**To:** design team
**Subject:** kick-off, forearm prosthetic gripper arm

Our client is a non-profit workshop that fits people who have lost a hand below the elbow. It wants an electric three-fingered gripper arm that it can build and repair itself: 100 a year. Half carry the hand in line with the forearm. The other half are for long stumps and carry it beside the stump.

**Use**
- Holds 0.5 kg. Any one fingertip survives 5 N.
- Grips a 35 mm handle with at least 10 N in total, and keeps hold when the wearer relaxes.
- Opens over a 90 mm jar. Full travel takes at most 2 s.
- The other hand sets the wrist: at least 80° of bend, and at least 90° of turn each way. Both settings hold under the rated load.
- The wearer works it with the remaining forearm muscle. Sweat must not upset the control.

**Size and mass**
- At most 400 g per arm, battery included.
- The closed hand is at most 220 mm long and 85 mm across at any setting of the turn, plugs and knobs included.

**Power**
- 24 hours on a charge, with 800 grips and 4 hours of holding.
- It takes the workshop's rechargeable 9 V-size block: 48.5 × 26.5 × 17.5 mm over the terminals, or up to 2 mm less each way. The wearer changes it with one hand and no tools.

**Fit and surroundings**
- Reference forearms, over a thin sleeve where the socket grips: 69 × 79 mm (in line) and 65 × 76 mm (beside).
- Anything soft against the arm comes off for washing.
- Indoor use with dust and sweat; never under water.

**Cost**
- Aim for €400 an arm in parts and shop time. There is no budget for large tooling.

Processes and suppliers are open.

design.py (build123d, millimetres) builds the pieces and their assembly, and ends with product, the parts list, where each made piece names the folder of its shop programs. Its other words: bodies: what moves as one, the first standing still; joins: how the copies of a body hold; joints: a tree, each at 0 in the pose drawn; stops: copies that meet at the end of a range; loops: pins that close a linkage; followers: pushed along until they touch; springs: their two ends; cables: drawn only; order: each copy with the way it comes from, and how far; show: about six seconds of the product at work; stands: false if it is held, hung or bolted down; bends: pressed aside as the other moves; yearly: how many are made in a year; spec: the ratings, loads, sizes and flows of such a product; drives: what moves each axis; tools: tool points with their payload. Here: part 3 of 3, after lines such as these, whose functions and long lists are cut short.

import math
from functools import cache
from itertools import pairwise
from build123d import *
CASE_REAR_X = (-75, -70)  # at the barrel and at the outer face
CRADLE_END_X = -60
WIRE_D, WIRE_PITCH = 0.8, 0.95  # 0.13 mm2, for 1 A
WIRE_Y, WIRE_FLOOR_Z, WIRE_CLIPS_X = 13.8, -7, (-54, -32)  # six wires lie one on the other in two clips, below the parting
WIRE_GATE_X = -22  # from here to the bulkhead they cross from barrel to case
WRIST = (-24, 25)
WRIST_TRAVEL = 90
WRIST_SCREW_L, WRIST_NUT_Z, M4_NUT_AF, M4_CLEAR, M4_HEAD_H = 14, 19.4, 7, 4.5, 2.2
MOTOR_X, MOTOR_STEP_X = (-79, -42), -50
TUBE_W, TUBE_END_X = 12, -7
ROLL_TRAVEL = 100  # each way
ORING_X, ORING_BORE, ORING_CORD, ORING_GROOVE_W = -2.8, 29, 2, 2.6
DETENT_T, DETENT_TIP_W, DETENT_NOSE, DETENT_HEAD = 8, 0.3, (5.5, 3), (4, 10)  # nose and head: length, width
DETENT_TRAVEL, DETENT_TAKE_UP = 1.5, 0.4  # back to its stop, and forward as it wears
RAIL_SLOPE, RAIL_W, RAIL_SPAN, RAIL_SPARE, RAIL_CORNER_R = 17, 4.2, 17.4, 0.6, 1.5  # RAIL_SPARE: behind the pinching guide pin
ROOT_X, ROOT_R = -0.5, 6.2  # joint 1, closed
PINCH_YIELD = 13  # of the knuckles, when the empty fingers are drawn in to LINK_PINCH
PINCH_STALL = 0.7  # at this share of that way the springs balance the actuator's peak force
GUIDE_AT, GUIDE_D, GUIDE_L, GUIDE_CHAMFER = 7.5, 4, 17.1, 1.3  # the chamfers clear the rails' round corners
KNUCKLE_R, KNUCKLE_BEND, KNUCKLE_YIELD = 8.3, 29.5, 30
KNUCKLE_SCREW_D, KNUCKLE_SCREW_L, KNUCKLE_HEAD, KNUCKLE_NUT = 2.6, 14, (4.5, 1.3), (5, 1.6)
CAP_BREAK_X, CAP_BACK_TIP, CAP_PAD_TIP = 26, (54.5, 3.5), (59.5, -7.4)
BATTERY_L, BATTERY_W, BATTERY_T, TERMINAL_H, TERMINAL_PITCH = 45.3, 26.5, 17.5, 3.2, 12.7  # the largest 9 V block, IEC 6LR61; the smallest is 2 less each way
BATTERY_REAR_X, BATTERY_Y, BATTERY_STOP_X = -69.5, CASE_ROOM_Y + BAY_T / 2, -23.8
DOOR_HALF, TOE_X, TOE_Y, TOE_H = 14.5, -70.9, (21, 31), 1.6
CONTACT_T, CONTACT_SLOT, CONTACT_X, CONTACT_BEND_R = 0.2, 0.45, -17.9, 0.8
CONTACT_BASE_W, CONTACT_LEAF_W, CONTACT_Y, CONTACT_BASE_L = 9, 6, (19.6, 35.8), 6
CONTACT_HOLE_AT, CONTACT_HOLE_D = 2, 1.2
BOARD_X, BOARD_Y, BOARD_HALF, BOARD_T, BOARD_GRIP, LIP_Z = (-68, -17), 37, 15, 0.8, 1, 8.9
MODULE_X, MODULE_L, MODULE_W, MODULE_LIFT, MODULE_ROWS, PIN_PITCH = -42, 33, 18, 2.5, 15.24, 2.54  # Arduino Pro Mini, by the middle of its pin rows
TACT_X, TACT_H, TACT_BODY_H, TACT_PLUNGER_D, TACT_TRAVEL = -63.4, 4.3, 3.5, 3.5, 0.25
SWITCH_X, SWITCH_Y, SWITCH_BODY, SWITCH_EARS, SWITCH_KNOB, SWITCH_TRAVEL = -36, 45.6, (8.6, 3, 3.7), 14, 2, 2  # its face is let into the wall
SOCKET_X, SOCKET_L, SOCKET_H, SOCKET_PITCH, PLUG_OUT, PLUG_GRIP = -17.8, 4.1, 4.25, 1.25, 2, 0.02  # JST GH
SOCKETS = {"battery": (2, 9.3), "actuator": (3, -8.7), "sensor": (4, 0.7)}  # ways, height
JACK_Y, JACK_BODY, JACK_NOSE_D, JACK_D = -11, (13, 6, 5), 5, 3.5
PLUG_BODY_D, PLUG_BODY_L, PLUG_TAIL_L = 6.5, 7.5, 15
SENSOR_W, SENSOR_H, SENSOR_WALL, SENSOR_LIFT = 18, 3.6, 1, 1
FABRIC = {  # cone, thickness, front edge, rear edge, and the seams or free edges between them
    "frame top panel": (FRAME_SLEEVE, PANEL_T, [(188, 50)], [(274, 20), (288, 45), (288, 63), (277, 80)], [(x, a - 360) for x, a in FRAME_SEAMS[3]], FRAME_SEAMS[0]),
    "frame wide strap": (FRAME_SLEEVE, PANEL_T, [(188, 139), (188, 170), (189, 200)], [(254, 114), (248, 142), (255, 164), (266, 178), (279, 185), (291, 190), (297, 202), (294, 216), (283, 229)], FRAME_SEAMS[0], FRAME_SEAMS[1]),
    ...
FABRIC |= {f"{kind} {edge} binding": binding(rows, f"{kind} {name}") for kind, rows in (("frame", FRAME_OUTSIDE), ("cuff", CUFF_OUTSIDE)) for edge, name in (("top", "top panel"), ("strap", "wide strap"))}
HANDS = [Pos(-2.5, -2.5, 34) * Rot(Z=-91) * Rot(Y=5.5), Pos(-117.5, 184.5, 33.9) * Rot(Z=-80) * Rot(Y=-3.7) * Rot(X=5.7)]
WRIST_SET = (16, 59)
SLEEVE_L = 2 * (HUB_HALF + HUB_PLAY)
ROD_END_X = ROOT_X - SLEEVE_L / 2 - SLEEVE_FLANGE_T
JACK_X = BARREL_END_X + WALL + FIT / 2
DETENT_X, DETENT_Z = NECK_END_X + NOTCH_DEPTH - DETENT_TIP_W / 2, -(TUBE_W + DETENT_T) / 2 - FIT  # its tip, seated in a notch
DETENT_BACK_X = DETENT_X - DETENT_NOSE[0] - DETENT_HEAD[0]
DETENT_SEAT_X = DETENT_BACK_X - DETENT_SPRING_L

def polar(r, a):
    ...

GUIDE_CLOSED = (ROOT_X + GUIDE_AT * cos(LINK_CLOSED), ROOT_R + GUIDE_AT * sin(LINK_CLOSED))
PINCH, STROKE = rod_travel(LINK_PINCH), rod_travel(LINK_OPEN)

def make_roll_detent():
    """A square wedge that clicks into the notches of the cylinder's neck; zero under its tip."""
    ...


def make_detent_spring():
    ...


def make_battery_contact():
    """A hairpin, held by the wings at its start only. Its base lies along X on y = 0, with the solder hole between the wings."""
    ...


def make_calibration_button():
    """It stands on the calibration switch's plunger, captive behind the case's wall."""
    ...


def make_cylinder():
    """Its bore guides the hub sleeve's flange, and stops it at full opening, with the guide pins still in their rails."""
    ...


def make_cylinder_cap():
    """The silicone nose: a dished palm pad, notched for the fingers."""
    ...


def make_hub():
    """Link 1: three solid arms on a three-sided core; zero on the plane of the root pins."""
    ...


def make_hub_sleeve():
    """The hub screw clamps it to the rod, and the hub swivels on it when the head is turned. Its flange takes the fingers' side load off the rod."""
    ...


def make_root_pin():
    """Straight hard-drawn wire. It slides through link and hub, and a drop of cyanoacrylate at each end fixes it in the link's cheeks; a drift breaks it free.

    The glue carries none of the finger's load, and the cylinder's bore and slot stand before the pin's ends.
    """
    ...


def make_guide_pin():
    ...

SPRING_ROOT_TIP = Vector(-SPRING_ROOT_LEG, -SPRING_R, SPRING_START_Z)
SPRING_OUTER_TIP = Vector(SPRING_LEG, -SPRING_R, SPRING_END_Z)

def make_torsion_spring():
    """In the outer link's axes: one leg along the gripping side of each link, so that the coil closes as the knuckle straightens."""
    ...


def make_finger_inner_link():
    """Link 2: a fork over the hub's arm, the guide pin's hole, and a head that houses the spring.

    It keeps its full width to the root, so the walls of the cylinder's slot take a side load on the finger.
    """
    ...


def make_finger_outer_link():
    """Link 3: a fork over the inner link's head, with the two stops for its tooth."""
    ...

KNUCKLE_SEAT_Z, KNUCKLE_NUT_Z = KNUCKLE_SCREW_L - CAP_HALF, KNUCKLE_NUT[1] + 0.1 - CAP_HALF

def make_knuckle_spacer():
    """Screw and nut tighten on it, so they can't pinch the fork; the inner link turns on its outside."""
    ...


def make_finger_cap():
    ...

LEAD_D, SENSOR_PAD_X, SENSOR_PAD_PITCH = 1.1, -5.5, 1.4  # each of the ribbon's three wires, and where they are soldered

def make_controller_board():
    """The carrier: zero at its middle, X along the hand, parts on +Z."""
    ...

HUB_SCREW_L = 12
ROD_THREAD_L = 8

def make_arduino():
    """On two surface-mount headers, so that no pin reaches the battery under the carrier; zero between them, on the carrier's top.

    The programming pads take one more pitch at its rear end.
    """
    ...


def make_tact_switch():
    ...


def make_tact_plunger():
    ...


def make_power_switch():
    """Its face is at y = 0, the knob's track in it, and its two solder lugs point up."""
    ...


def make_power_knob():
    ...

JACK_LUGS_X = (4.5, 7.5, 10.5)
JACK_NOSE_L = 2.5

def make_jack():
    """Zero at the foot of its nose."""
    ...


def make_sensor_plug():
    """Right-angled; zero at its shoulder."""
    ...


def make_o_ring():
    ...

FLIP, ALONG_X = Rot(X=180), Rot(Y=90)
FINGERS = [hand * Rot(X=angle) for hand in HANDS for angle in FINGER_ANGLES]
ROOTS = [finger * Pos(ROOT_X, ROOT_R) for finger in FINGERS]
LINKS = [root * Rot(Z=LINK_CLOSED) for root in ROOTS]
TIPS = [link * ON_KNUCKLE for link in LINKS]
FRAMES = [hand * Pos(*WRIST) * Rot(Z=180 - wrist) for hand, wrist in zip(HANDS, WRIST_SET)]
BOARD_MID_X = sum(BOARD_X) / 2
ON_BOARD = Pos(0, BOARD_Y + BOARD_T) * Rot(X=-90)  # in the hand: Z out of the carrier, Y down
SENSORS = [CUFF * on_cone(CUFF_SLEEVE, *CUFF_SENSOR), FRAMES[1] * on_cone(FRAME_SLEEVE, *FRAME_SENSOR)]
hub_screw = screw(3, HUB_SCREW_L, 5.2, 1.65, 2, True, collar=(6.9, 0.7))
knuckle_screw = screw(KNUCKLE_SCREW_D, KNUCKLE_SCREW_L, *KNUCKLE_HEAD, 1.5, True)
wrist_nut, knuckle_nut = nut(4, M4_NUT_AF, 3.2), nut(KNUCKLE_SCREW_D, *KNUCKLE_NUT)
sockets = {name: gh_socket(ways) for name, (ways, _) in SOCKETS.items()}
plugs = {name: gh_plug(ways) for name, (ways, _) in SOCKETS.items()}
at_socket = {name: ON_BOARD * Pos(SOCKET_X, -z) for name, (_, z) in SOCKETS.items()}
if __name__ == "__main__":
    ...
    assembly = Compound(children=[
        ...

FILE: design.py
        *[hand * Pos(CONTACT_X, CONTACT_Y[1], side * TERMINAL_PITCH / 2) * Rot(Z=-90) * FLIP * make_battery_contact() for hand in HANDS for side in (1, -1)],  # Battery contact
        *[hand * ON_BOARD * Pos(BOARD_MID_X, 0, -BOARD_T) * make_controller_board() for hand in HANDS],  # Controller board
        *[hand * ON_BOARD * Pos(MODULE_X, 0) * make_arduino() for hand in HANDS],  # Arduino
        *[hand * ON_BOARD * Pos(TACT_X, 0) * make_tact_switch() for hand in HANDS],  # Calibration switch
        *[hand * ON_BOARD * Pos(TACT_X, 0) * make_tact_plunger() for hand in HANDS],  # Calibration plunger
        *[hand * ON_BOARD * Pos(TACT_X, 0, TACT_H) * make_calibration_button() for hand in HANDS],  # Calibration button
        *[hand * at_socket["battery"] * sockets["battery"] for hand in HANDS],  # Battery connector
        *[hand * at_socket["actuator"] * sockets["actuator"] for hand in HANDS],  # Actuator connector
        *[hand * at_socket["sensor"] * sockets["sensor"] for hand in HANDS],  # Jack connector
        *[hand * at_socket["battery"] * plugs["battery"] for hand in HANDS],  # Battery plug
        *[hand * at_socket["actuator"] * plugs["actuator"] for hand in HANDS],  # Actuator plug
        *[hand * at_socket["sensor"] * plugs["sensor"] for hand in HANDS],  # Jack lead plug
        *[hand * Pos(SWITCH_X, SWITCH_Y) * make_power_switch() for hand in HANDS],  # Power switch
        *[hand * Pos(SWITCH_X + SWITCH_TRAVEL / 2, SWITCH_Y) * make_power_knob() for hand in HANDS],  # Power knob
        *[hand * Pos(JACK_X, JACK_Y) * make_jack() for hand in HANDS],  # Sensor jack
        *[hand * Pos(JACK_X - JACK_NOSE_L, JACK_Y) * make_sensor_plug() for hand in HANDS],  # Sensor plug
        *[hand * Pos(DETENT_X, 0, DETENT_Z - DETENT_T / 2) * make_roll_detent() for hand in HANDS],  # Roll detent
        *[hand * Pos(DETENT_SEAT_X, 0, DETENT_Z) * ALONG_X * make_detent_spring() for hand in HANDS],  # Detent spring
        *[hand * make_cylinder() for hand in HANDS],  # Cylinder
        *[hand * Pos(ORING_X, 0) * ALONG_X * make_o_ring() for hand in HANDS],  # O-ring
        HANDS[0] * make_cylinder_cap(),  # Dark cylinder cap-1
        HANDS[1] * make_cylinder_cap(),  # Light cylinder cap-1
        *[hand * Pos(ROOT_X, 0) * make_hub() for hand in HANDS],  # Hub
        *[hand * Pos(ROOT_X + SLEEVE_L / 2, 0) * ALONG_X * FLIP * make_hub_sleeve() for hand in HANDS],  # Hub sleeve
        *[hand * Pos(ROOT_X + SLEEVE_L / 2, 0) * ALONG_X * hub_screw for hand in HANDS],  # Hub screw
        *[link * make_root_pin() for link in LINKS],  # Root pin
        *[link * make_finger_inner_link() for link in LINKS],  # Finger inner link
        *[link * Pos(GUIDE_AT, 0) * make_guide_pin() for link in LINKS],  # Guide pin
        *[tip * make_torsion_spring() for tip in TIPS],  # Torsion spring
        *[tip * make_finger_outer_link() for tip in TIPS],  # Finger outer link
        *[tip * Pos(Z=KNUCKLE_NUT_Z) * make_knuckle_spacer() for tip in TIPS],  # Knuckle spacer
        *[tip * Pos(Z=KNUCKLE_SEAT_Z) * knuckle_screw for tip in TIPS],  # Knuckle screw
        *[tip * Pos(Z=KNUCKLE_NUT_Z - KNUCKLE_NUT[1]) * knuckle_nut for tip in TIPS],  # Knuckle nut
        *[tip * make_finger_cap() for tip in TIPS[:3]],  # Dark finger cap
        *[tip * make_finger_cap() for tip in TIPS[3:]],  # Light finger cap
    ])

# ---------------------------------------------------------------- product
ARMS = ("offset", "standard")
FRAME_NAMES, CAP_NAMES = ("Cuff frame-1", "Socket frame-1"), ("Dark", "Light")
IVORY = "#efe6cf plastic"


def spot(place, *point):
    return list((place * Pos(*point)).position)


def way(place, *direction):
    return list(((place * Pos(*direction)).position - place.position).normalized())


def of(arm, *names, each=1):
    """One arm's copies of pieces that it has `each` of."""
    return [f"{name}-{arm * each + k + 1}" for name in names for k in range(each)]


def made(name, material, finish, **words):
    return {"folder": name.lower().replace(" ", "_"), "material": material, "finish": finish, **words}


def unit(name, material, finish, grams, **words):
    return {"bought": name, "material": material, "finish": finish, "grams": grams, **words}


def thread(male, d, pitch, start, end):
    return [{"male": male, "d": d, "pitch": pitch, "from": start, "to": end}]


ACTUATOR = "miniature linear servo actuator L12-30-100-6-R, 6 V 0.46 A, 30 mm stroke, 100:1, 23 N (42 N peak), 12 mm/s, self-locking to 22 N, with position potentiometer"
PUSH_SWITCH = "PTS645SM43 push switch for boards, 12 V 50 mA, 1.6 N, 0.25 mm travel"
FASTENER = "hook-and-loop fastener, sew-on nylon tape"
PATCH = "hook-and-loop fastener, nylon, self-adhesive hooks and sew-on loops"
SLIDE_SWITCH = "slide switch SPST 30 V 1 A, 8.6 x 3.7, 2 mm travel"
PIECES = {
    **{name: made(name, "ABS", IVORY) for name in ("Cuff frame", "Socket frame", "Upper body", "Lower body", "Battery door", "Contact holder", "Calibration button", "Barrel plug", "Cylinder", "Hub", "Finger inner link", "Finger outer link")},
    **{name.capitalize(): made(name, "fabric", "#6f6d6c fabric" if name.endswith(("panel", "top binding")) else "#2c2a2a fabric" if "liner" in name else "#151316 fabric") for name in FABRIC},
    **{f"{kind} {half}": unit(FASTENER, "fabric", "#151316 fabric", grams) for kind in ("Cuff", "Frame") for half, grams in (("hook tab", 0.3), ("rear hook tab", 0.3), ("loop tape", 0.7))},
    **{f"{kind} {side} {half} patch": unit(PATCH, "fabric", "#151316 fabric", 0.2) for kind in ("Cuff", "Frame") for side in ("top", "bottom") for half in ("hook", "loop")},
    "Sensor pocket": made("Sensor pocket", "fabric", "#151316 fabric"),
    "Sensor case": made("Sensor case", "ABS", "black plastic"),
    "Sensor board": made("Sensor board", "FR4", "green"),
    "Sensor sponge": made("Sensor sponge", "foam", "black foam"),
    "Sensor plate": made("Sensor plate", "ABS", "white plastic"),
    "Controller board": made("Controller board", "FR4", "green"),
    "Wrist disc": made("Wrist disc", "rubber EPDM", "#45434a rubber"),
    "Friction washer": made("Friction washer", "rubber EPDM", "black rubber"),
    "Nut cover": made("Nut cover", "ABS", "white plastic"),
    "Wrist bush": made("Wrist bush", "aluminium 6061-T6", "aluminium"),
    "Hub sleeve": made("Hub sleeve", "brass C360", "brass"),
    "Knuckle spacer": made("Knuckle spacer", "brass C360", "brass"),
    "Eye pin": made("Eye pin", "stainless steel 304", "stainless steel"),
    "Battery contact": made("Battery contact", "spring steel", "nickel", flexible=True),
    "Root pin": made("Root pin", "stainless steel 304", "stainless steel"),
    "Guide pin": made("Guide pin", "acetal (POM)", "white plastic"),

    "Roll detent": made("Roll detent", "acetal (POM)", "white plastic"),
    "Detent spring": made("Detent spring", "stainless steel 304", "stainless steel"),
    "Torsion spring": made("Torsion spring", "stainless spring steel 301", "stainless steel", flexible=True),
    **{f"{shade} {name}": made(name, "silicone", colour) for shade, colour in zip(CAP_NAMES, ("#66635f rubber", "#a6a49c rubber")) for name in ("cylinder cap", "finger cap")},
    "Wrist screw": unit("button head screw ISO 7380-1 M4 x 14, stainless A2, with nylon locking patch", "stainless steel 304", "stainless steel", 1.6, threads=thread(True, 4, 0.7, [0, 0, 0], [0, 0, -WRIST_SCREW_L])),
    "Wrist nut": {"bought": "ISO4032 M4", "finish": "stainless steel"},
    "Insert": {"bought": "INSERT M3x6"},
    "Dowel": {"bought": "ISO2338 2x8", "finish": "stainless steel"},
    "Barrel screw": {"bought": "ISO4762 M3x12", "finish": "stainless steel"},
    "Hub screw": unit("flanged button head screw ISO 7380-2 M3 x 12, with nylon locking patch", "bolt steel 23MnB4", "blackened steel", 0.8, threads=thread(True, 3, 0.5, [0, 0, 0], [0, 0, -HUB_SCREW_L])),
    "O-ring": {"bought": "ORING 29x2"},
    "Knuckle screw": unit("low-head screw M2.6 x 14, stainless A2, with nylon locking patch", "stainless steel 304", "stainless steel", 0.7, threads=thread(True, KNUCKLE_SCREW_D, 0.45, [0, 0, 0], [0, 0, -KNUCKLE_SCREW_L])),
    "Knuckle nut": unit("thin nut M2.6, stainless A2", "stainless steel 304", "stainless steel", 0.2, threads=thread(False, KNUCKLE_SCREW_D, 0.45, [0, 0, 0], [0, 0, KNUCKLE_NUT[1]])),
    "Actuator case": unit(ACTUATOR, "PA6-GF30", "black plastic", 29),
    "Actuator rod": unit(ACTUATOR, "aluminium 6061-T6", "aluminium", 5, threads=thread(False, 3, 0.5, [ROD_END_X, 0, 0], [ROD_END_X - ROD_THREAD_L, 0, 0])),
    "Battery": unit("lithium-ion block battery 7.4 V 0.8 Ah, size PP3, hard case, with protection circuit and thermistor inside", "ABS", "#9cc4e4 plastic", 30),
    "Arduino": unit("Arduino Pro Mini module, 5 V 0.1 W, on two low surface-mount headers 1x12", "FR4", "#1c2a78 plastic", 3),
    "Calibration switch": unit(PUSH_SWITCH, "PA6", "black plastic", 0.25),
    "Calibration plunger": unit(PUSH_SWITCH, "acetal (POM)", "grey plastic", 0.03),
    "Power switch": unit(SLIDE_SWITCH, "steel DC01", "nickel", 0.5),
    "Power knob": unit(SLIDE_SWITCH, "PA6", "black plastic", 0.1),
    **{f"{name} connector": unit(f"JST GH {ways}-way board connector, 1 A", "PA6", "#e8dcc0 plastic", 0.2) for name, ways in (("Battery", 2), ("Actuator", 3), ("Jack", 4))},
    **{f"{name} plug": unit(f"JST GH {ways}-way keyed plug, 1 A", "PA6", "white plastic", 0.1) for name, ways in (("Battery", 2), ("Actuator", 3), ("Jack lead", 4))},
    "Sensor jack": unit("jack socket 3.5 mm, three poles", "PA6", "black plastic", 0.8),
    "Sensor plug": unit("right-angle jack plug 3.5 mm, three poles, with strain relief", "PVC", "black plastic", 2),
}

BODIES, JOINS, JOINTS, STOPS, LOOPS, FOLLOWERS, SPRINGS, BENDS, ORDER = {"sockets": list(FRAME_NAMES)}, [], [], [], [], [], [], [], []
for arm, name in enumerate(ARMS):
    hand, frame, frame_name = HANDS[arm], FRAMES[arm], FRAME_NAMES[arm]
    one = lambda piece: of(arm, piece)[0]
    upper, lower, cylinder, hub, board, detent = map(one, ("Upper body", "Lower body", "Cylinder", "Hub", "Controller board", "Roll detent"))
    nose, forward, up, down = f"{CAP_NAMES[arm]} cylinder cap-1", way(hand, 1, 0, 0), way(hand, 0, 0, 1), way(hand, 0, 0, -1)
    on_board, lead_plugs = of(arm, "Arduino", "Calibration switch", "Battery connector", "Actuator connector", "Jack connector"), of(arm, "Battery plug", "Actuator plug", "Jack lead plug")
    BODIES[f"{name} hand"] = [upper, lower, board, *on_board, *lead_plugs,
                              *of(arm, "Barrel plug", "Actuator case", "Eye pin", "Dowel", "Battery", "Battery door", "Contact holder", "Power switch", "Sensor jack", "Sensor plug", "Detent spring"),
                              *of(arm, "Friction washer", "Wrist bush", "Wrist screw", "Wrist nut", "Nut cover", "Battery contact", each=2), *of(arm, "Insert", "Barrel screw", each=3)]
    BODIES[f"{name} knob"] = of(arm, "Power knob")
    BODIES[f"{name} button"] = of(arm, "Calibration plunger", "Calibration button")
    BODIES[f"{name} head"] = [cylinder, one("O-ring"), nose]
    BODIES[f"{name} rod"] = of(arm, "Actuator rod", "Hub sleeve", "Hub screw")
    BODIES[f"{name} hub"], BODIES[f"{name} detent"] = [hub], [detent]
    wrist_range, roll_range = [-WRIST_SET[arm], WRIST_TRAVEL - WRIST_SET[arm]], [-ROLL_TRAVEL, ROLL_TRAVEL]
    JOINTS += [
        {"name": f"{name} wrist", "type": "hinge", "on": "sockets", "moves": f"{name} hand", "at": spot(hand, *WRIST, 0), "axis": up, "range": wrist_range, "holds_by": [of(arm, "Friction washer", each=2)[0], frame_name]},
        {"name": f"{name} roll", "type": "hinge", "on": f"{name} hand", "moves": f"{name} head", "at": spot(hand, ORING_X, 0, 0), "axis": forward, "range": roll_range, "holds_by": [detent, cylinder],
         "after": {f"{name} rod": 3}},  # the wearer lets go before turning the head
        {"name": f"{name} click", "type": "slide", "on": f"{name} hand", "moves": f"{name} detent", "at": spot(hand, DETENT_X - DETENT_NOSE[0], 0, DETENT_Z), "axis": way(hand, -1, 0, 0), "range": [0, DETENT_TRAVEL]},
        # At 0 the empty tips meet; to pinch, the rod draws on while the knuckles yield
        {"name": f"{name} rod", "type": "slide", "on": f"{name} hand", "moves": f"{name} rod", "at": spot(hand, TUBE_END_X, 0, 0), "axis": forward, "range": [PINCH, STROKE],
         "after": {f"{name} knuckle {k}": PINCH_YIELD for k in (1, 2, 3)}},
        {"name": f"{name} swivel", "type": "hinge", "on": f"{name} rod", "moves": f"{name} hub", "at": spot(hand, ROOT_X, 0, 0), "axis": forward},
        {"name": f"{name} calibration", "type": "slide", "on": f"{name} hand", "moves": f"{name} button", "at": spot(hand * ON_BOARD, TACT_X, 0, TACT_H), "axis": way(hand, 0, -1, 0), "range": [0, TACT_TRAVEL]},
        {"name": f"{name} power", "type": "slide", "on": f"{name} hand", "moves": f"{name} knob", "at": spot(hand, SWITCH_X, SWITCH_Y - 1, 0), "axis": way(hand, -1, 0, 0), "range": [0, SWITCH_TRAVEL], "holds_by": of(arm, "Power knob", "Power switch")},
    ]
    STOPS += [{"joint": f"{name} wrist", "at": end, "between": [upper, frame_name]} for end in wrist_range]
    STOPS += [{"joint": f"{name} roll", "at": end, "between": [cylinder, lower]} for end in roll_range]
    STOPS += [{"joint": f"{name} click", "at": end, "between": [detent, other]} for end, other in ((0, cylinder), (DETENT_TRAVEL, lower))]
    FOLLOWERS.append({"joint": f"{name} click", "between": [detent, cylinder], "toward": -1})
    SPRINGS.append({"copy": one("Detent spring"), "from": [f"{name} hand", spot(hand, DETENT_SEAT_X, 0, DETENT_Z)], "to": [f"{name} detent", spot(hand, DETENT_BACK_X, 0, DETENT_Z)]})
    STOPS.append({"joint": f"{name} rod", "at": STROKE, "between": [one("Hub sleeve"), cylinder]})
    STOPS += [{"joint": f"{name} power", "at": end, "between": of(arm, "Power knob", "Power switch")} for end in (0, SWITCH_TRAVEL)]

    fingers, caps = [], []
    for k in range(3):
        n = 3 * arm + k
        inner, guide, spring, outer, spacer, bolt, bolt_nut, pin = (f"{piece}-{n + 1}" for piece in ("Finger inner link", "Guide pin", "Torsion spring", "Finger outer link", "Knuckle spacer", "Knuckle screw", "Knuckle nut", "Root pin"))
        cap, link, tip, across = f"{CAP_NAMES[arm]} finger cap-{k + 1}", f"{name} link {k + 1}", f"{name} finger {k + 1}", way(TIPS[n], 0, 0, 1)
        BODIES[link], BODIES[tip] = [inner, guide, spring, pin], [outer, spacer, bolt, bolt_nut, cap]
        JOINTS += [{"name": f"{name} root {k + 1}", "type": "hinge", "on": f"{name} hub", "moves": link, "at": spot(ROOTS[n], 0, 0, 0), "axis": across},
                   {"name": f"{name} knuckle {k + 1}", "type": "hinge", "on": link, "moves": tip, "at": spot(TIPS[n], 0, 0, 0), "axis": across, "range": [0, KNUCKLE_YIELD]}]
        STOPS += [{"joint": f"{name} knuckle {k + 1}", "at": end, "between": [outer, inner]} for end in (0, KNUCKLE_YIELD)]
        LOOPS.append({"between": [f"{name} head", link], "type": "slot", "at": spot(FINGERS[n], *GUIDE_CLOSED, 0), "axis": across, "along": way(FINGERS[n], *polar(1, RAIL_SLOPE), 0)})
        SPRINGS.append({"copy": spring, "from": [link, spot(TIPS[n], *SPRING_ROOT_TIP)], "to": [tip, spot(TIPS[n], *SPRING_OUTER_TIP)]})
        # The silicone cap is stretched on until its keys drop into the link's window
        JOINS += [[guide, inner, "press"], [pin, inner, "glue"], [cap, outer, "snap"]]
        # The guide pin is pressed through against a gauge, so that both ends stand out alike
        ORDER.append({"group": tip, "steps": [
            {"put": [inner]}, {"put": [spring], "from": across, "travel": 12}, {"put": [guide], "from": across, "travel": 16},
            {"put": [outer], "from": way(TIPS[n], 1, 0, 0), "travel": 34}, {"put": [spacer], "from": across, "travel": 16}, {"put": [bolt_nut], "from": way(TIPS[n], 0, 0, -1), "travel": 6}, {"put": [bolt], "from": across, "travel": 18}]})
        fingers += [{"put": [f"@{tip}"], "from": way(LINKS[n], 1, 0, 0), "travel": 12}, {"put": [pin], "from": across, "travel": 16}]
        caps.append({"put": [cap], "from": way(TIPS[n], 1, 0, 0), "travel": 68})

    kind = ("Cuff", "Frame")[arm]
    outside = [f"{panel_name.capitalize()}-1" for panel_name in FABRIC if panel_name.startswith(kind.lower()) and panel_name.endswith(("panel", "strap"))]
    liners, hook_patches, loop_patches = ([f"{kind} {side} {part}-1" for side in ("top", "bottom")] for part in ("liner", "hook patch", "loop patch"))
    wide_strap, tab, rear_tab, loops, *edgings = (f"{kind} {part}-1" for part in ("wide strap", "hook tab", "rear hook tab", "loop tape", "top binding", "strap binding"))
    sewn = [loops, *outside[2:], *outside[:2], tab]  # from the loop tape on the bottom panel round to the hook tabs on the strap's free end
    sensor_case, sensor_board, sponge, plate, pocket = of(arm, "Sensor case", "Sensor board", "Sensor sponge", "Sensor plate", "Sensor pocket")
    contacts, nuts, covers, washers, bushes, screws, discs = (of(arm, piece, each=2) for piece in ("Battery contact", "Wrist nut", "Nut cover", "Friction washer", "Wrist bush", "Wrist screw", "Wrist disc"))
    inserts, door = of(arm, "Insert", each=3), one("Battery door")
    # Neutral-curing (alkoxy) silicone glue fills the sensor case's notch, which keeps sweat out and grips the ribbon; it is no piece here
    JOINS += [*([a, b, "sew"] for a, b in zip(sewn, sewn[1:])), [rear_tab, outside[1], "sew"], [edgings[0], outside[0], "sew"], [edgings[1], wide_strap, "sew"], [pocket, wide_strap, "sew"],
              *([part, on, "sew"] for parts in (liners, loop_patches) for part, on in zip(parts, outside[::2])), *([hooks, frame_name, "glue"] for hooks in hook_patches),
              [sensor_board, sensor_case, "glue"], [sponge, sensor_case, "glue"], [plate, sponge, "glue"], [covers[0], upper, "glue"], [covers[1], lower, "glue"],
              *([disc, frame_name, "press"] for disc in discs), *([insert, upper, "press"] for insert in inserts), [one("Barrel plug"), upper, "glue"], [door, lower, "snap"],
              [washers[0], upper, "press"], [washers[1], lower, "press"],
              *([part, board, "solder"] for part in on_board), *([plug, socket, "press"] for plug, socket in zip(lead_plugs, on_board[2:])), [one("Sensor plug"), one("Sensor jack"), "press"], [nose, cylinder, "press"]]
    BENDS += [[contact, one("Battery")] for contact in contacts]
    inward, outward = way(SENSORS[arm], 0, 0, 1), way(hand, 0, 1, 0)
    move = lambda *v: [length * math.hypot(*v) for length in way(hand, *v)]
    ORDER += [
        {"group": f"{name} fingers", "steps": [{"put": [hub]}, *fingers]},
        {"group": f"{name} controller", "steps": [{"put": [board]}, {"put": [*on_board, one("Calibration plunger")], "from": outward, "travel": 10}]},
        {"group": f"{name} contacts", "steps": [{"put": of(arm, "Contact holder")}, {"put": contacts, "from": outward, "travel": 18}]},
        {"group": f"{name} drive", "steps": [{"put": of(arm, "Actuator case", "Actuator rod")}, {"put": of(arm, "Hub sleeve"), "from": forward, "travel": 10}, {"put": [cylinder], "from": forward, "travel": 20}, {"put": of(arm, "O-ring"), "in_place": "opened"}]},
        {"group": f"{name} lid", "steps": [{"put": [upper]}, {"put": inserts, "from": down, "travel": 10}, {"put": nuts[:1], "from": down, "travel": 22}, {"put": covers[:1], "from": down, "travel": 16}]},
        {"group": f"{name} hand", "steps": [
            {"put": [lower]}, {"put": nuts[1:], "from": up, "travel": 22}, {"put": covers[1:], "from": up, "travel": 16},
            # Detent, notches and O-ring get silicone grease. The spring stays in its bed by itself; the lowest notch comes down over the detent, which a blade holds back.
            {"put": [detent], "from": up, "travel": 18}, {"put": of(arm, "Detent spring"), "from": up, "travel": 18},
            # The three looms are soldered on the bench, each with its plug: the jack's, the actuator's, and that of contacts and switch, which go in together.
            # The jack's lead is laid first, under the motor; it and the actuator's are pressed into the clips.
            {"put": of(arm, "Sensor jack"), "from": up, "travel": 12}, {"put": [f"@{name} drive"], "from": up, "travel": 25}, {"put": of(arm, "Eye pin", "Dowel"), "from": up, "travel": 20},
            {"put": [f"@{name} contacts"], "from": up, "travel": 20}, {"put": of(arm, "Power switch", "Power knob"), "from": up, "travel": 10},
            {"put": of(arm, "Calibration button"), "from": up, "travel": 10}, {"put": [f"@{name} controller"], "from": up, "travel": 25}, {"put": lead_plugs, "path": [move(4, 0, 0), move(0, 0, 25)]},
            {"put": [f"@{name} lid"], "from": up, "travel": 30}, {"put": of(arm, "Barrel screw", each=3), "from": down, "travel": 32}, {"put": of(arm, "Barrel plug"), "from": up, "travel": 15},
            # Rails and bore are smoothed to gauge and coated with silicone grease in this step.
            {"put": [f"@{name} fingers"], "from": forward, "travel": 27}, {"put": of(arm, "Hub screw"), "from": forward, "travel": 105},
            {"put": [nose], "from": forward, "travel": 90}, *caps,
            {"put": of(arm, "Battery"), "from": way(hand, -1, 0, 0), "travel": 75},
            {"put": [door], "turn": {"at": spot(hand, CASE_REAR_X[0], BATTERY_Y, DOOR_HALF), "axis": outward, "angle": 30}, "from": way(hand, -2, 0, -1), "travel": 30},
            {"put": washers[:1], "from": up, "travel": 6}, {"put": washers[1:], "from": down, "travel": 6}]},
        {"group": f"{name} sensor", "steps": [{"put": [sensor_case]}, *({"put": [part], "from": inward, "travel": 8} for part in (sensor_board, sponge, plate))]},
        {"group": f"{name} supporter", "steps": [
            # The sensor is slid in under the pocket's loose flap, and the panels are sewn on flat, one after the other
            {"put": [wide_strap]}, {"put": [f"@{name} sensor"], "from": inward, "travel": 15}, {"put": [pocket], "from": inward, "travel": 15},
            *({"put": [part], "in_place": "threaded"} for part in [*(p for p in outside if p != wide_strap), *edgings, *liners]), {"put": [loops, tab, rear_tab], "in_place": "threaded"},
            # The hook patches go on with the supporter, lying on their loops, and so stick to the paddles in the right place
            *({"put": list(pair), "in_place": "threaded"} for pair in zip(loop_patches, hook_patches))]},
        {"put": [frame_name]} if not arm else {"put": [frame_name], "from": [0, 0, 1], "travel": 100},
        {"put": [f"@{name} hand"], "from": way(frame, -1, 0, 0), "travel": 110},
        *({"put": [pair[side]], "from": (up, down)[side], "travel": 22} for pair in (bushes, screws, discs) for side in (0, 1)),
        {"put": [f"@{name} supporter"], "from": way(frame, 1, 0, 0), "travel": 200},
        {"put": of(arm, "Sensor plug"), "from": way(hand, -1, 0, 0), "travel": 16},
    ]


def cable(d, colour, stretches, first, last):
    """A wire through points; stretches are (body, place, points), first and last its directions at the ends."""
    spots = [(body, Vector(spot(place, *p))) for body, place, points in stretches for p in points]
    ways = [((b - a).normalized() + (c - b).normalized()).normalized() for (_, a), (_, b), (_, c) in zip(spots, spots[1:], spots[2:])]
    return {"d": d, "finish": f"{colour} rubber", "through": [[body, list(p), list(w)] for (body, p), w in zip(spots, [first, *ways, last])]}


def plug_way(socket, k):
    """Where a plug's k-th wire leaves it."""
    ways, z = SOCKETS[socket]
    return SOCKET_X + PLUG_OUT, BOARD_Y + BOARD_T + 2, z + (k - (ways - 1) / 2) * SOCKET_PITCH


def to_plug(layer, end):
    """Through both clips in that layer from their floor, through the gate, and round the contact holder"""
    z = WIRE_FLOOR_Z + (layer + 0.5) * WIRE_PITCH
    rise = lambda share: z + (end[2] - z) * share
    return [*((x, WIRE_Y, z) for x in (CRADLE_END_X, *WIRE_CLIPS_X, WIRE_GATE_X - 4)), (-17.5, 15.8, z), (-13.4, 19.6, z), (-11.4, 25, rise(0.2)), (-10.2, 32, rise(0.7)), (-11.2, 37.6, end[2]), end]


def across_ribbon(points, k):
    return [(x, y, z + k * LEAD_D) for x, y, z in points]


SWITCH_LUG = (SWITCH_Y - SWITCH_BODY[1] / 2, SWITCH_BODY[2] / 2 + 2)
CONTACT_HOLE = (CONTACT_X, CONTACT_Y[1] - CONTACT_HOLE_AT)
TAIL_END = (JACK_X - JACK_NOSE_L - PLUG_BODY_L / 2 - 0.4, JACK_Y + PLUG_TAIL_L)
# The sensor's ribbon: its way from the plug, in the hand's axes; its free loop, in the socket's; the colours of its wires from below
# Up to where the stump pins it, 216 hang free on the offset arm and 175 on the standard one; the fully bent wrist takes 187 and 154. The spare length lies in a bight between the struts
RIBBONS = [([(-96, 14.5, 2)], [(74.5, 23.5, 5), (83, 13.5, 8), (91.5, 0.5, 9), (96, -10, 7), (104, -19, 5), (114, -28, 4), (118, -36, 3), (111, -41, 2), (101, -35, 2), (90, -27, 2), (79.5, -26, 2), (69.5, -30.5, 0), (63.5, -37, -2), (62, -45, -3), (69, -54, -3), (86, -58.5, -1), (103, -59.5, 2), (140, -59.5, 1), (190, -60.5, 0)], ("black", "white", "black")),
           ([(-97, 12, 4)], [(39, 70.5, 14), (54, 69.5, 22), (65, 66, 23.5), (67.5, 57, 18), (62.5, 41, 8), (62.5, 14, -2), (65, -1, -7), (70.5, -12, -12), (82, -18.5, -13), (101, -22, -8.5), (140, -26.5, 1), (170, -29.5, 7.5), (188, -29, 14.5)], ("#1d8a6a", "#1f4fa8", "#5a2d82"))]
CABLES = []
for arm, name in enumerate(ARMS):
    hand, body_name = HANDS[arm], f"{name} hand"
    rearward, forward, up, down = (way(hand, *v) for v in ((-1, 0, 0), (1, 0, 0), (0, 0, 1), (0, 0, -1)))
    inside = lambda colour, points, first, last=rearward: cable(WIRE_D, colour, [(body_name, hand, points)], first, last)
    CABLES += [
        inside("red", [(*CONTACT_HOLE, TERMINAL_PITCH / 2), (-14.4, 34.2, 6), (-12, 37.6, 5.2), (-14, 41.4, 5.5), (-19, 43, 5.8), (-29, 43.6, 7.8), (SWITCH_X + 2, *SWITCH_LUG)], forward, down),
        inside("red", [(SWITCH_X - 2, *SWITCH_LUG), (-36.5, 43.8, 9), (-30, 43.2, 12.8), (-20, 42.6, 14.6), (-14.6, 41.4, 14.6), (-12.4, 40.2, 12.2), plug_way("battery", 1)], up),
        inside("black", [(*CONTACT_HOLE, -TERMINAL_PITCH / 2), (-14.6, 33.6, -5.4), (-12.8, 33.8, -1), (-10.4, 35.6, 4.6), (-11.6, 38.6, 7.9), plug_way("battery", 0)], forward)]
    for k, colour in enumerate(("black", "red", "white")):
        low, high = (WIRE_FLOOR_Z + (layer + 0.5) * WIRE_PITCH for layer in (k, k + 3))
        lug = JACK_X + JACK_LUGS_X[k]
        CABLES += [inside(colour, [(MOTOR_X[0], 7, low), (MOTOR_X[0] - 3.4, 10.2, low), (MOTOR_X[0], 13.2, low), (-72, WIRE_Y, low), *to_plug(k, plug_way("actuator", k))], rearward),
                   inside(colour, [(lug, JACK_Y + 1, -JACK_BODY[2] / 2 - 1.5), (lug + 0.6, -9.2, -7.6), (1.6 * k - 79.4, -5.6, -9.6), (1.2 * k - 77, 2, -11), (1.2 * k - 75.5, 9.4, -9.8), (1.2 * k - 74, 12.2, -6), (-67, 12.8, high), *to_plug(k + 3, plug_way("sensor", k))], down)]
    near, loop, colours = RIBBONS[arm]
    for k, colour in zip((-1, 0, 1), colours):
        end = [(x, k * pitch * (1, -1)[arm], SENSOR_LIFT + SENSOR_WALL + BOARD_T + LEAD_D / 2) for x, pitch in ((-SENSOR_W - 2, LEAD_D), (-SENSOR_W / 2 - 2, LEAD_D), (SENSOR_PAD_X, SENSOR_PAD_PITCH))]
        CABLES.append(cable(LEAD_D, colour, [(body_name, hand, across_ribbon([(*TAIL_END, 0), *near], k)), ("sockets", FRAMES[arm], across_ribbon(loop, k)), ("sockets", SENSORS[arm], end)], way(hand, 0, 1, 0), way(SENSORS[arm], 1, 0, 0)))

product = {
    "name": "Three-fingered prosthetic gripper arm, with offset and with standard socket",
    "yearly": 50,  # of each of the two sockets
    "pieces": PIECES,
    "bodies": BODIES,
    "joins": JOINS,
    "joints": JOINTS,
    "stops": STOPS,
    "loops": LOOPS,
    "followers": FOLLOWERS,
    "springs": SPRINGS,
    "bends": BENDS,
    # The rated 0.5 kg is held with the fingers round the load, not between their tips.
    "drives": [{"joint": f"{name} rod", "by": of(arm, "Actuator case", "Actuator rod"), "rated": 23, "peak": 42, "speed": 12} for arm, name in enumerate(ARMS)],
    "tools": [{"on": f"Cylinder-{arm + 1}", "at": spot(HANDS[arm], 60, 0, 0), "payload_kg": 0.5} for arm in range(2)],
    # Each arm: 7.4 V, 1 A from the battery, by the red and black leads through power switch and 0.75 A fuse to the controller board; the switch cuts the drive, which then locks itself.
    # 6 V, 1 A step-down converter, enabled by the Arduino for each move and each grip: the actuator (its own driver and position sensor inside), with the servo pulse, on the three-wire actuator lead.
    # A shunt reports its current: 0.45 A stalled, 0.37 with a warm winding and a flat battery. After 0.2 s above 0.3 A, or 2.5 s in all, the pulse is set to where the rod stands, and the motor rests.
    # The knuckle springs then push the rod with 21 N, and up to 32 when jolts shake the rails' friction out; the lead screw locks to 22.
    # So the converter stays on while the hand grips, and the actuator's own position loop drives back what the rod gives, with up to its 42 N.
    # 5 V, 0.25 A regulator: the Arduino (14 mA, and 7 at rest, where it sleeps between readings), the blue light (3 mA), the calibration switch on the board, and the muscle sensor (6 mA), by the jack lead, jack, plug and three-wire ribbon to an analogue input.
    # That is 16 mA at rest and 30 in a grip. With 4 hours of gripping, a tenth of them jolted at 0.12 A, 24 hours leave 0.31 Ah: 0.05 held back, and 0.26 for 1560 grips of 0.6 A s.
    # Two resistors on the board give the Arduino the battery's voltage. With 0.05 Ah left it refuses new grips, and in a grip it warns by three short pulls on the rod every minute.
    "cables": CABLES,
    "order": ORDER,
    "show": [{"move": {f"{name} {joint}": value for name in ARMS for joint, value in zip(("wrist", "roll", "rod", "knuckle 1", "knuckle 2", "knuckle 3"), (wrist, roll, rod, *3 * [knuckle]))}, "seconds": seconds}
             for wrist, roll, rod, knuckle, seconds in ((0, 0, STROKE, 0, 1.5), (-15, 60, STROKE, 0, 0.8), (-15, 60, 0, 0, 1.5), (-15, 60, PINCH_STALL * PINCH, PINCH_STALL * PINCH_YIELD, 0.4), (-15, 60, 0, 0, 0.3), (30, -60, STROKE / 2, 0, 1.2), (0, 0, 0, 0, 1))],
    "stands": False,  # each arm is worn: the wearer's forearm holds its socket
    "spec": {"grams": 660, "volts": 7.4, "watts": 0.2, "run_hours": 24,  # grams: two arms of 330, the offset arm's being estimated as the standard one's; the rest is for one arm
             "loads": [{"on": "Finger outer link-1", "newtons": 5, "way": way(FINGERS[0], 0, 1, 0), "at": spot(TIPS[0], CAP_BACK_TIP[0] - 5, 0, 0)}]},  # the rated 500 g on one fingertip
}
